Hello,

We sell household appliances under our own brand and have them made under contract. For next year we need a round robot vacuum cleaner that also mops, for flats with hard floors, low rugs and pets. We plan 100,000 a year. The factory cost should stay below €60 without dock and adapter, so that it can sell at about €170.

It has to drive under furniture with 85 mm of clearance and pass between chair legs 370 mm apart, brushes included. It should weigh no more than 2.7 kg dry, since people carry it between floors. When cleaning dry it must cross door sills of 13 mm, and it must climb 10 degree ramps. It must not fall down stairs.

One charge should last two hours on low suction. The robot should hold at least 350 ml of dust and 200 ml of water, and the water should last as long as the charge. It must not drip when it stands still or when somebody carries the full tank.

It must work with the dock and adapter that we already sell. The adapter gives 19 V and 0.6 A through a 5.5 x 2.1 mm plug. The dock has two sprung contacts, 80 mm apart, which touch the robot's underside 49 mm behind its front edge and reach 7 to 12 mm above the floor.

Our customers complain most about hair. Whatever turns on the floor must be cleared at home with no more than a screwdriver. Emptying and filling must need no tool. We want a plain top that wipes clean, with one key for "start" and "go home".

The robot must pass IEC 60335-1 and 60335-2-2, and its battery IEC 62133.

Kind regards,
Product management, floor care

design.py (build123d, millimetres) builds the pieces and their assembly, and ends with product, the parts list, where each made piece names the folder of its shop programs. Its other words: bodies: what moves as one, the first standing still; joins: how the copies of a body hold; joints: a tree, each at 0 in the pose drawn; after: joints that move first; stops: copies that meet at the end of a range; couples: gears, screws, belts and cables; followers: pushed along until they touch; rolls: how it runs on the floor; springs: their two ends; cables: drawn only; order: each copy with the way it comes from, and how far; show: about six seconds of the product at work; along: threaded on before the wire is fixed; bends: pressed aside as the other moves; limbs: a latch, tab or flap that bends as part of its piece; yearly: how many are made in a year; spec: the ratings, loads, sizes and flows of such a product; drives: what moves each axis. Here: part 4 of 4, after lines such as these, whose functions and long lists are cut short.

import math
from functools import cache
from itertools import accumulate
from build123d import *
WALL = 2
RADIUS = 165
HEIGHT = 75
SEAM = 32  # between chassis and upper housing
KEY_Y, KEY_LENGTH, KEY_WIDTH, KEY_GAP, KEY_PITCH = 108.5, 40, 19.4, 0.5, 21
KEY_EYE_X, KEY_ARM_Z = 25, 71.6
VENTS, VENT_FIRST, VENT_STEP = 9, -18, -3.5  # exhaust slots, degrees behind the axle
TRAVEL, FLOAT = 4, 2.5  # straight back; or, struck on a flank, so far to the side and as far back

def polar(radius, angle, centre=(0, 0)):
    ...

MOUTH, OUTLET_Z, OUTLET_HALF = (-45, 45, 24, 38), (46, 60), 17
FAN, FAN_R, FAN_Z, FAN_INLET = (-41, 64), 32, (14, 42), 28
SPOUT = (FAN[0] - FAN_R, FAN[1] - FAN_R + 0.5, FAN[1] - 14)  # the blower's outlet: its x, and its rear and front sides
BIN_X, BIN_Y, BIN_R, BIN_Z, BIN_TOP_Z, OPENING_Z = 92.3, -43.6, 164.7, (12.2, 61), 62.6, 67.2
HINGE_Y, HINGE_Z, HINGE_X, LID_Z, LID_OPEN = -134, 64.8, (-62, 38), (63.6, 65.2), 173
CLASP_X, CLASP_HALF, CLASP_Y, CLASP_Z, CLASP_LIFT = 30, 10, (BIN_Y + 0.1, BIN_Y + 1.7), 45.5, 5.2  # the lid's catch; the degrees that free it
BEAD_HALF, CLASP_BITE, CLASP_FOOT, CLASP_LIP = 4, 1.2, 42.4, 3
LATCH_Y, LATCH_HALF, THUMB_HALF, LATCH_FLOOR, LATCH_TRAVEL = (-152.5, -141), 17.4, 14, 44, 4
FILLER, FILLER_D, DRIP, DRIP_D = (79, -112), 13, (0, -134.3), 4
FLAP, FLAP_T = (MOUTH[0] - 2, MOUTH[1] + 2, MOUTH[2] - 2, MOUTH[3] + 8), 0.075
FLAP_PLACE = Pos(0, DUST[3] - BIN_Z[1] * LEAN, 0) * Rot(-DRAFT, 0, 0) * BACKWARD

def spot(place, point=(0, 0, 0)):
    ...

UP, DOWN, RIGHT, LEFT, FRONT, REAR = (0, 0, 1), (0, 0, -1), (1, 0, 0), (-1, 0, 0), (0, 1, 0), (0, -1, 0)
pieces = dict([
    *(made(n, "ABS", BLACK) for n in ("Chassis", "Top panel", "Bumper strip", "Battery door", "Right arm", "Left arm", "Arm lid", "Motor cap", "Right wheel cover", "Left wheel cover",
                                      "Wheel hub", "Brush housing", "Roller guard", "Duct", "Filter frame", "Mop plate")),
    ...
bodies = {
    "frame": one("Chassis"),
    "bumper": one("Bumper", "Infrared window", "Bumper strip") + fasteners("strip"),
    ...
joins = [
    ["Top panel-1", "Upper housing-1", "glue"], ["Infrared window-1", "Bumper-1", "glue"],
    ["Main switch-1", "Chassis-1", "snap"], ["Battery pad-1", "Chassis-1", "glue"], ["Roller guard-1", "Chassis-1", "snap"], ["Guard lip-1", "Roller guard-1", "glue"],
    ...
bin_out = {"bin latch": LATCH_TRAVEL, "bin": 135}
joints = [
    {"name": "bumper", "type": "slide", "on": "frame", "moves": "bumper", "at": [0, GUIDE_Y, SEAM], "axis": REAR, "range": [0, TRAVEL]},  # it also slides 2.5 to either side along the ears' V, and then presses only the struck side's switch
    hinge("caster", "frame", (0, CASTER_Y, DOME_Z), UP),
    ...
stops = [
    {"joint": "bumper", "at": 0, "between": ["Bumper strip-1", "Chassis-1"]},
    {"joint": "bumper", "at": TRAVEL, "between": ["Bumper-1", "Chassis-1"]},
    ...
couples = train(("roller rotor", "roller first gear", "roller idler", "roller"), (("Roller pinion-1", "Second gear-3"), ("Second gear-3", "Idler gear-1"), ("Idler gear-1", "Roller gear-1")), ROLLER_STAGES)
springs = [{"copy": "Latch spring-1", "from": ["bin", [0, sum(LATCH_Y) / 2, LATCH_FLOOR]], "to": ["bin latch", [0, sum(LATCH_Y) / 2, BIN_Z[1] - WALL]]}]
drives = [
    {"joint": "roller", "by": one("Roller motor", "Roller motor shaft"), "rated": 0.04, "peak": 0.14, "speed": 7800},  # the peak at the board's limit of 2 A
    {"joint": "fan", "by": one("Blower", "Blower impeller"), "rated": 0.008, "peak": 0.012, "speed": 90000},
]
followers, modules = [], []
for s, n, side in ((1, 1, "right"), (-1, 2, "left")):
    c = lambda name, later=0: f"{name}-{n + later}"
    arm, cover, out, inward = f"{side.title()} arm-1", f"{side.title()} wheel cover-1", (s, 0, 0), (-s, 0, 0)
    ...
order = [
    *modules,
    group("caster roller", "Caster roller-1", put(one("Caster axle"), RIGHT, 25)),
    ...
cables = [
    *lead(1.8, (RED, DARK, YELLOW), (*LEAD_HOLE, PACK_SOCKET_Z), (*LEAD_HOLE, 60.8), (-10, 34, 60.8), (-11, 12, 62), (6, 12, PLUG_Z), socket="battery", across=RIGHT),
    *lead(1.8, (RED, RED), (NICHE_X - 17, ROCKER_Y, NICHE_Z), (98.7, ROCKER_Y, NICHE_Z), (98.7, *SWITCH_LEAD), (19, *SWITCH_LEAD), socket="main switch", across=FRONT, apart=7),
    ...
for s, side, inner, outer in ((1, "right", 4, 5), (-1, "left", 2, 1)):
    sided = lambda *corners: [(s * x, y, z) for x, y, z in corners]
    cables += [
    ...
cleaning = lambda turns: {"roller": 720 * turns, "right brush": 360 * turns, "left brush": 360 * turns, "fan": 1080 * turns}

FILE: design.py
product = {
    "name": "Robot vacuum with mop",
    "yearly": 100000,
    "pieces": pieces, "bodies": bodies, "joins": joins, "joints": joints, "stops": stops, "couples": couples, "followers": followers, "springs": springs, "drives": drives,
    "bends": [["Bumper leaf spring-1", "Bumper-1"], ["Air nozzle-1", "Bin-1"]],
    "limbs": [
        {"name": "key", "of": "Key-1", "box": [[-KEY_WIDTH / 2 - 0.5, KEY_Y - 21, 60], [KEY_WIDTH / 2 + 0.5, KEY_Y + 21, 76]], "at": [0, KEY_Y, KEY_ARM_Z + 0.6], "axis": RIGHT, "range": [-2.6, 2.6]},
        {"name": "lid catch", "of": "Bin lid-1", "box": [[CLASP_X - CLASP_HALF - 1, BIN_Y - 0.2, CLASP_FOOT - 1], [CLASP_X + CLASP_HALF + 1, CLASP_Y[1] + CLASP_LIP + 1, LID_Z[0] - 0.2]], "at": [CLASP_X, CLASP_Y[1], LID_Z[0] - 0.2], "axis": RIGHT,
         "range": [0, CLASP_LIFT], "after": bin_out},
        {"name": "flap", "of": "Bin flap-1", "box": [[FLAP[0] - 1, FLAP[2] - 1, -1], [FLAP[1] + 1, MOUTH[3] + 2, 1]], "at": spot(FLAP_PLACE, (0, MOUTH[3] + 2, FLAP_T / 2)), "axis": LEFT, "range": [0, 60]},
    ],
    "rolls": {"along": FRONT, "wheels": [["right wheel", "Tyre-1"], ["left wheel", "Tyre-2"], ["caster roller", "Caster roller-1"]]},
    "cables": cables,
    "order": order,
    "show": [
        {"move": {"key": -1}, "seconds": 0.3},
        {"move": {"key": 0}, "light": True, "seconds": 0.3},
        {"move": {"roll": 330, "flap": 60, **cleaning(3)}, "seconds": 2.4, "steady": True},
        {"move": {"bumper": TRAVEL}, "seconds": 0.3},
        {"move": {"bumper": 0, "caster": 180, "roll": 220, **cleaning(4)}, "seconds": 1.1},
        {"move": {"flap": 0, "bin latch": LATCH_TRAVEL}, "seconds": 0.3},
        {"move": {"bin": 135}, "seconds": 1},
        {"move": {"lid catch": CLASP_LIFT}, "seconds": 0.2},
        {"move": {"bin lid": 110}, "seconds": 0.7},
    ],
    "spec": {
        "size": [2 * RADIUS, 2 * RADIUS, HEIGHT],
        "grams": 2400,
        "volts": 14.4, "watts": 19, "run_hours": 2.65,  # on low suction; on high it draws about 30 W
        "flows": [
            {"of": "air", "in": [0, -25, sum(MOUTH[2:]) / 2], "out": [*FAN, FAN_Z[1] + 1], "open": {"flap": 60}, "bore": 8},
            {"of": "air", "in": [SPOUT[0] - 2, sum(SPOUT[1:]) / 2, FAN_Z[1] - 9], "out": [*polar(RADIUS - 4, 180 - VENT_FIRST - 4 * VENT_STEP), SEAM + 12], "bore": 6},
            {"of": "water", "in": [*FILLER, BIN_Z[1] - 8], "out": [*DRIP, BIN_Z[0] + WALL], "bore": 1},
        ],
    },
}
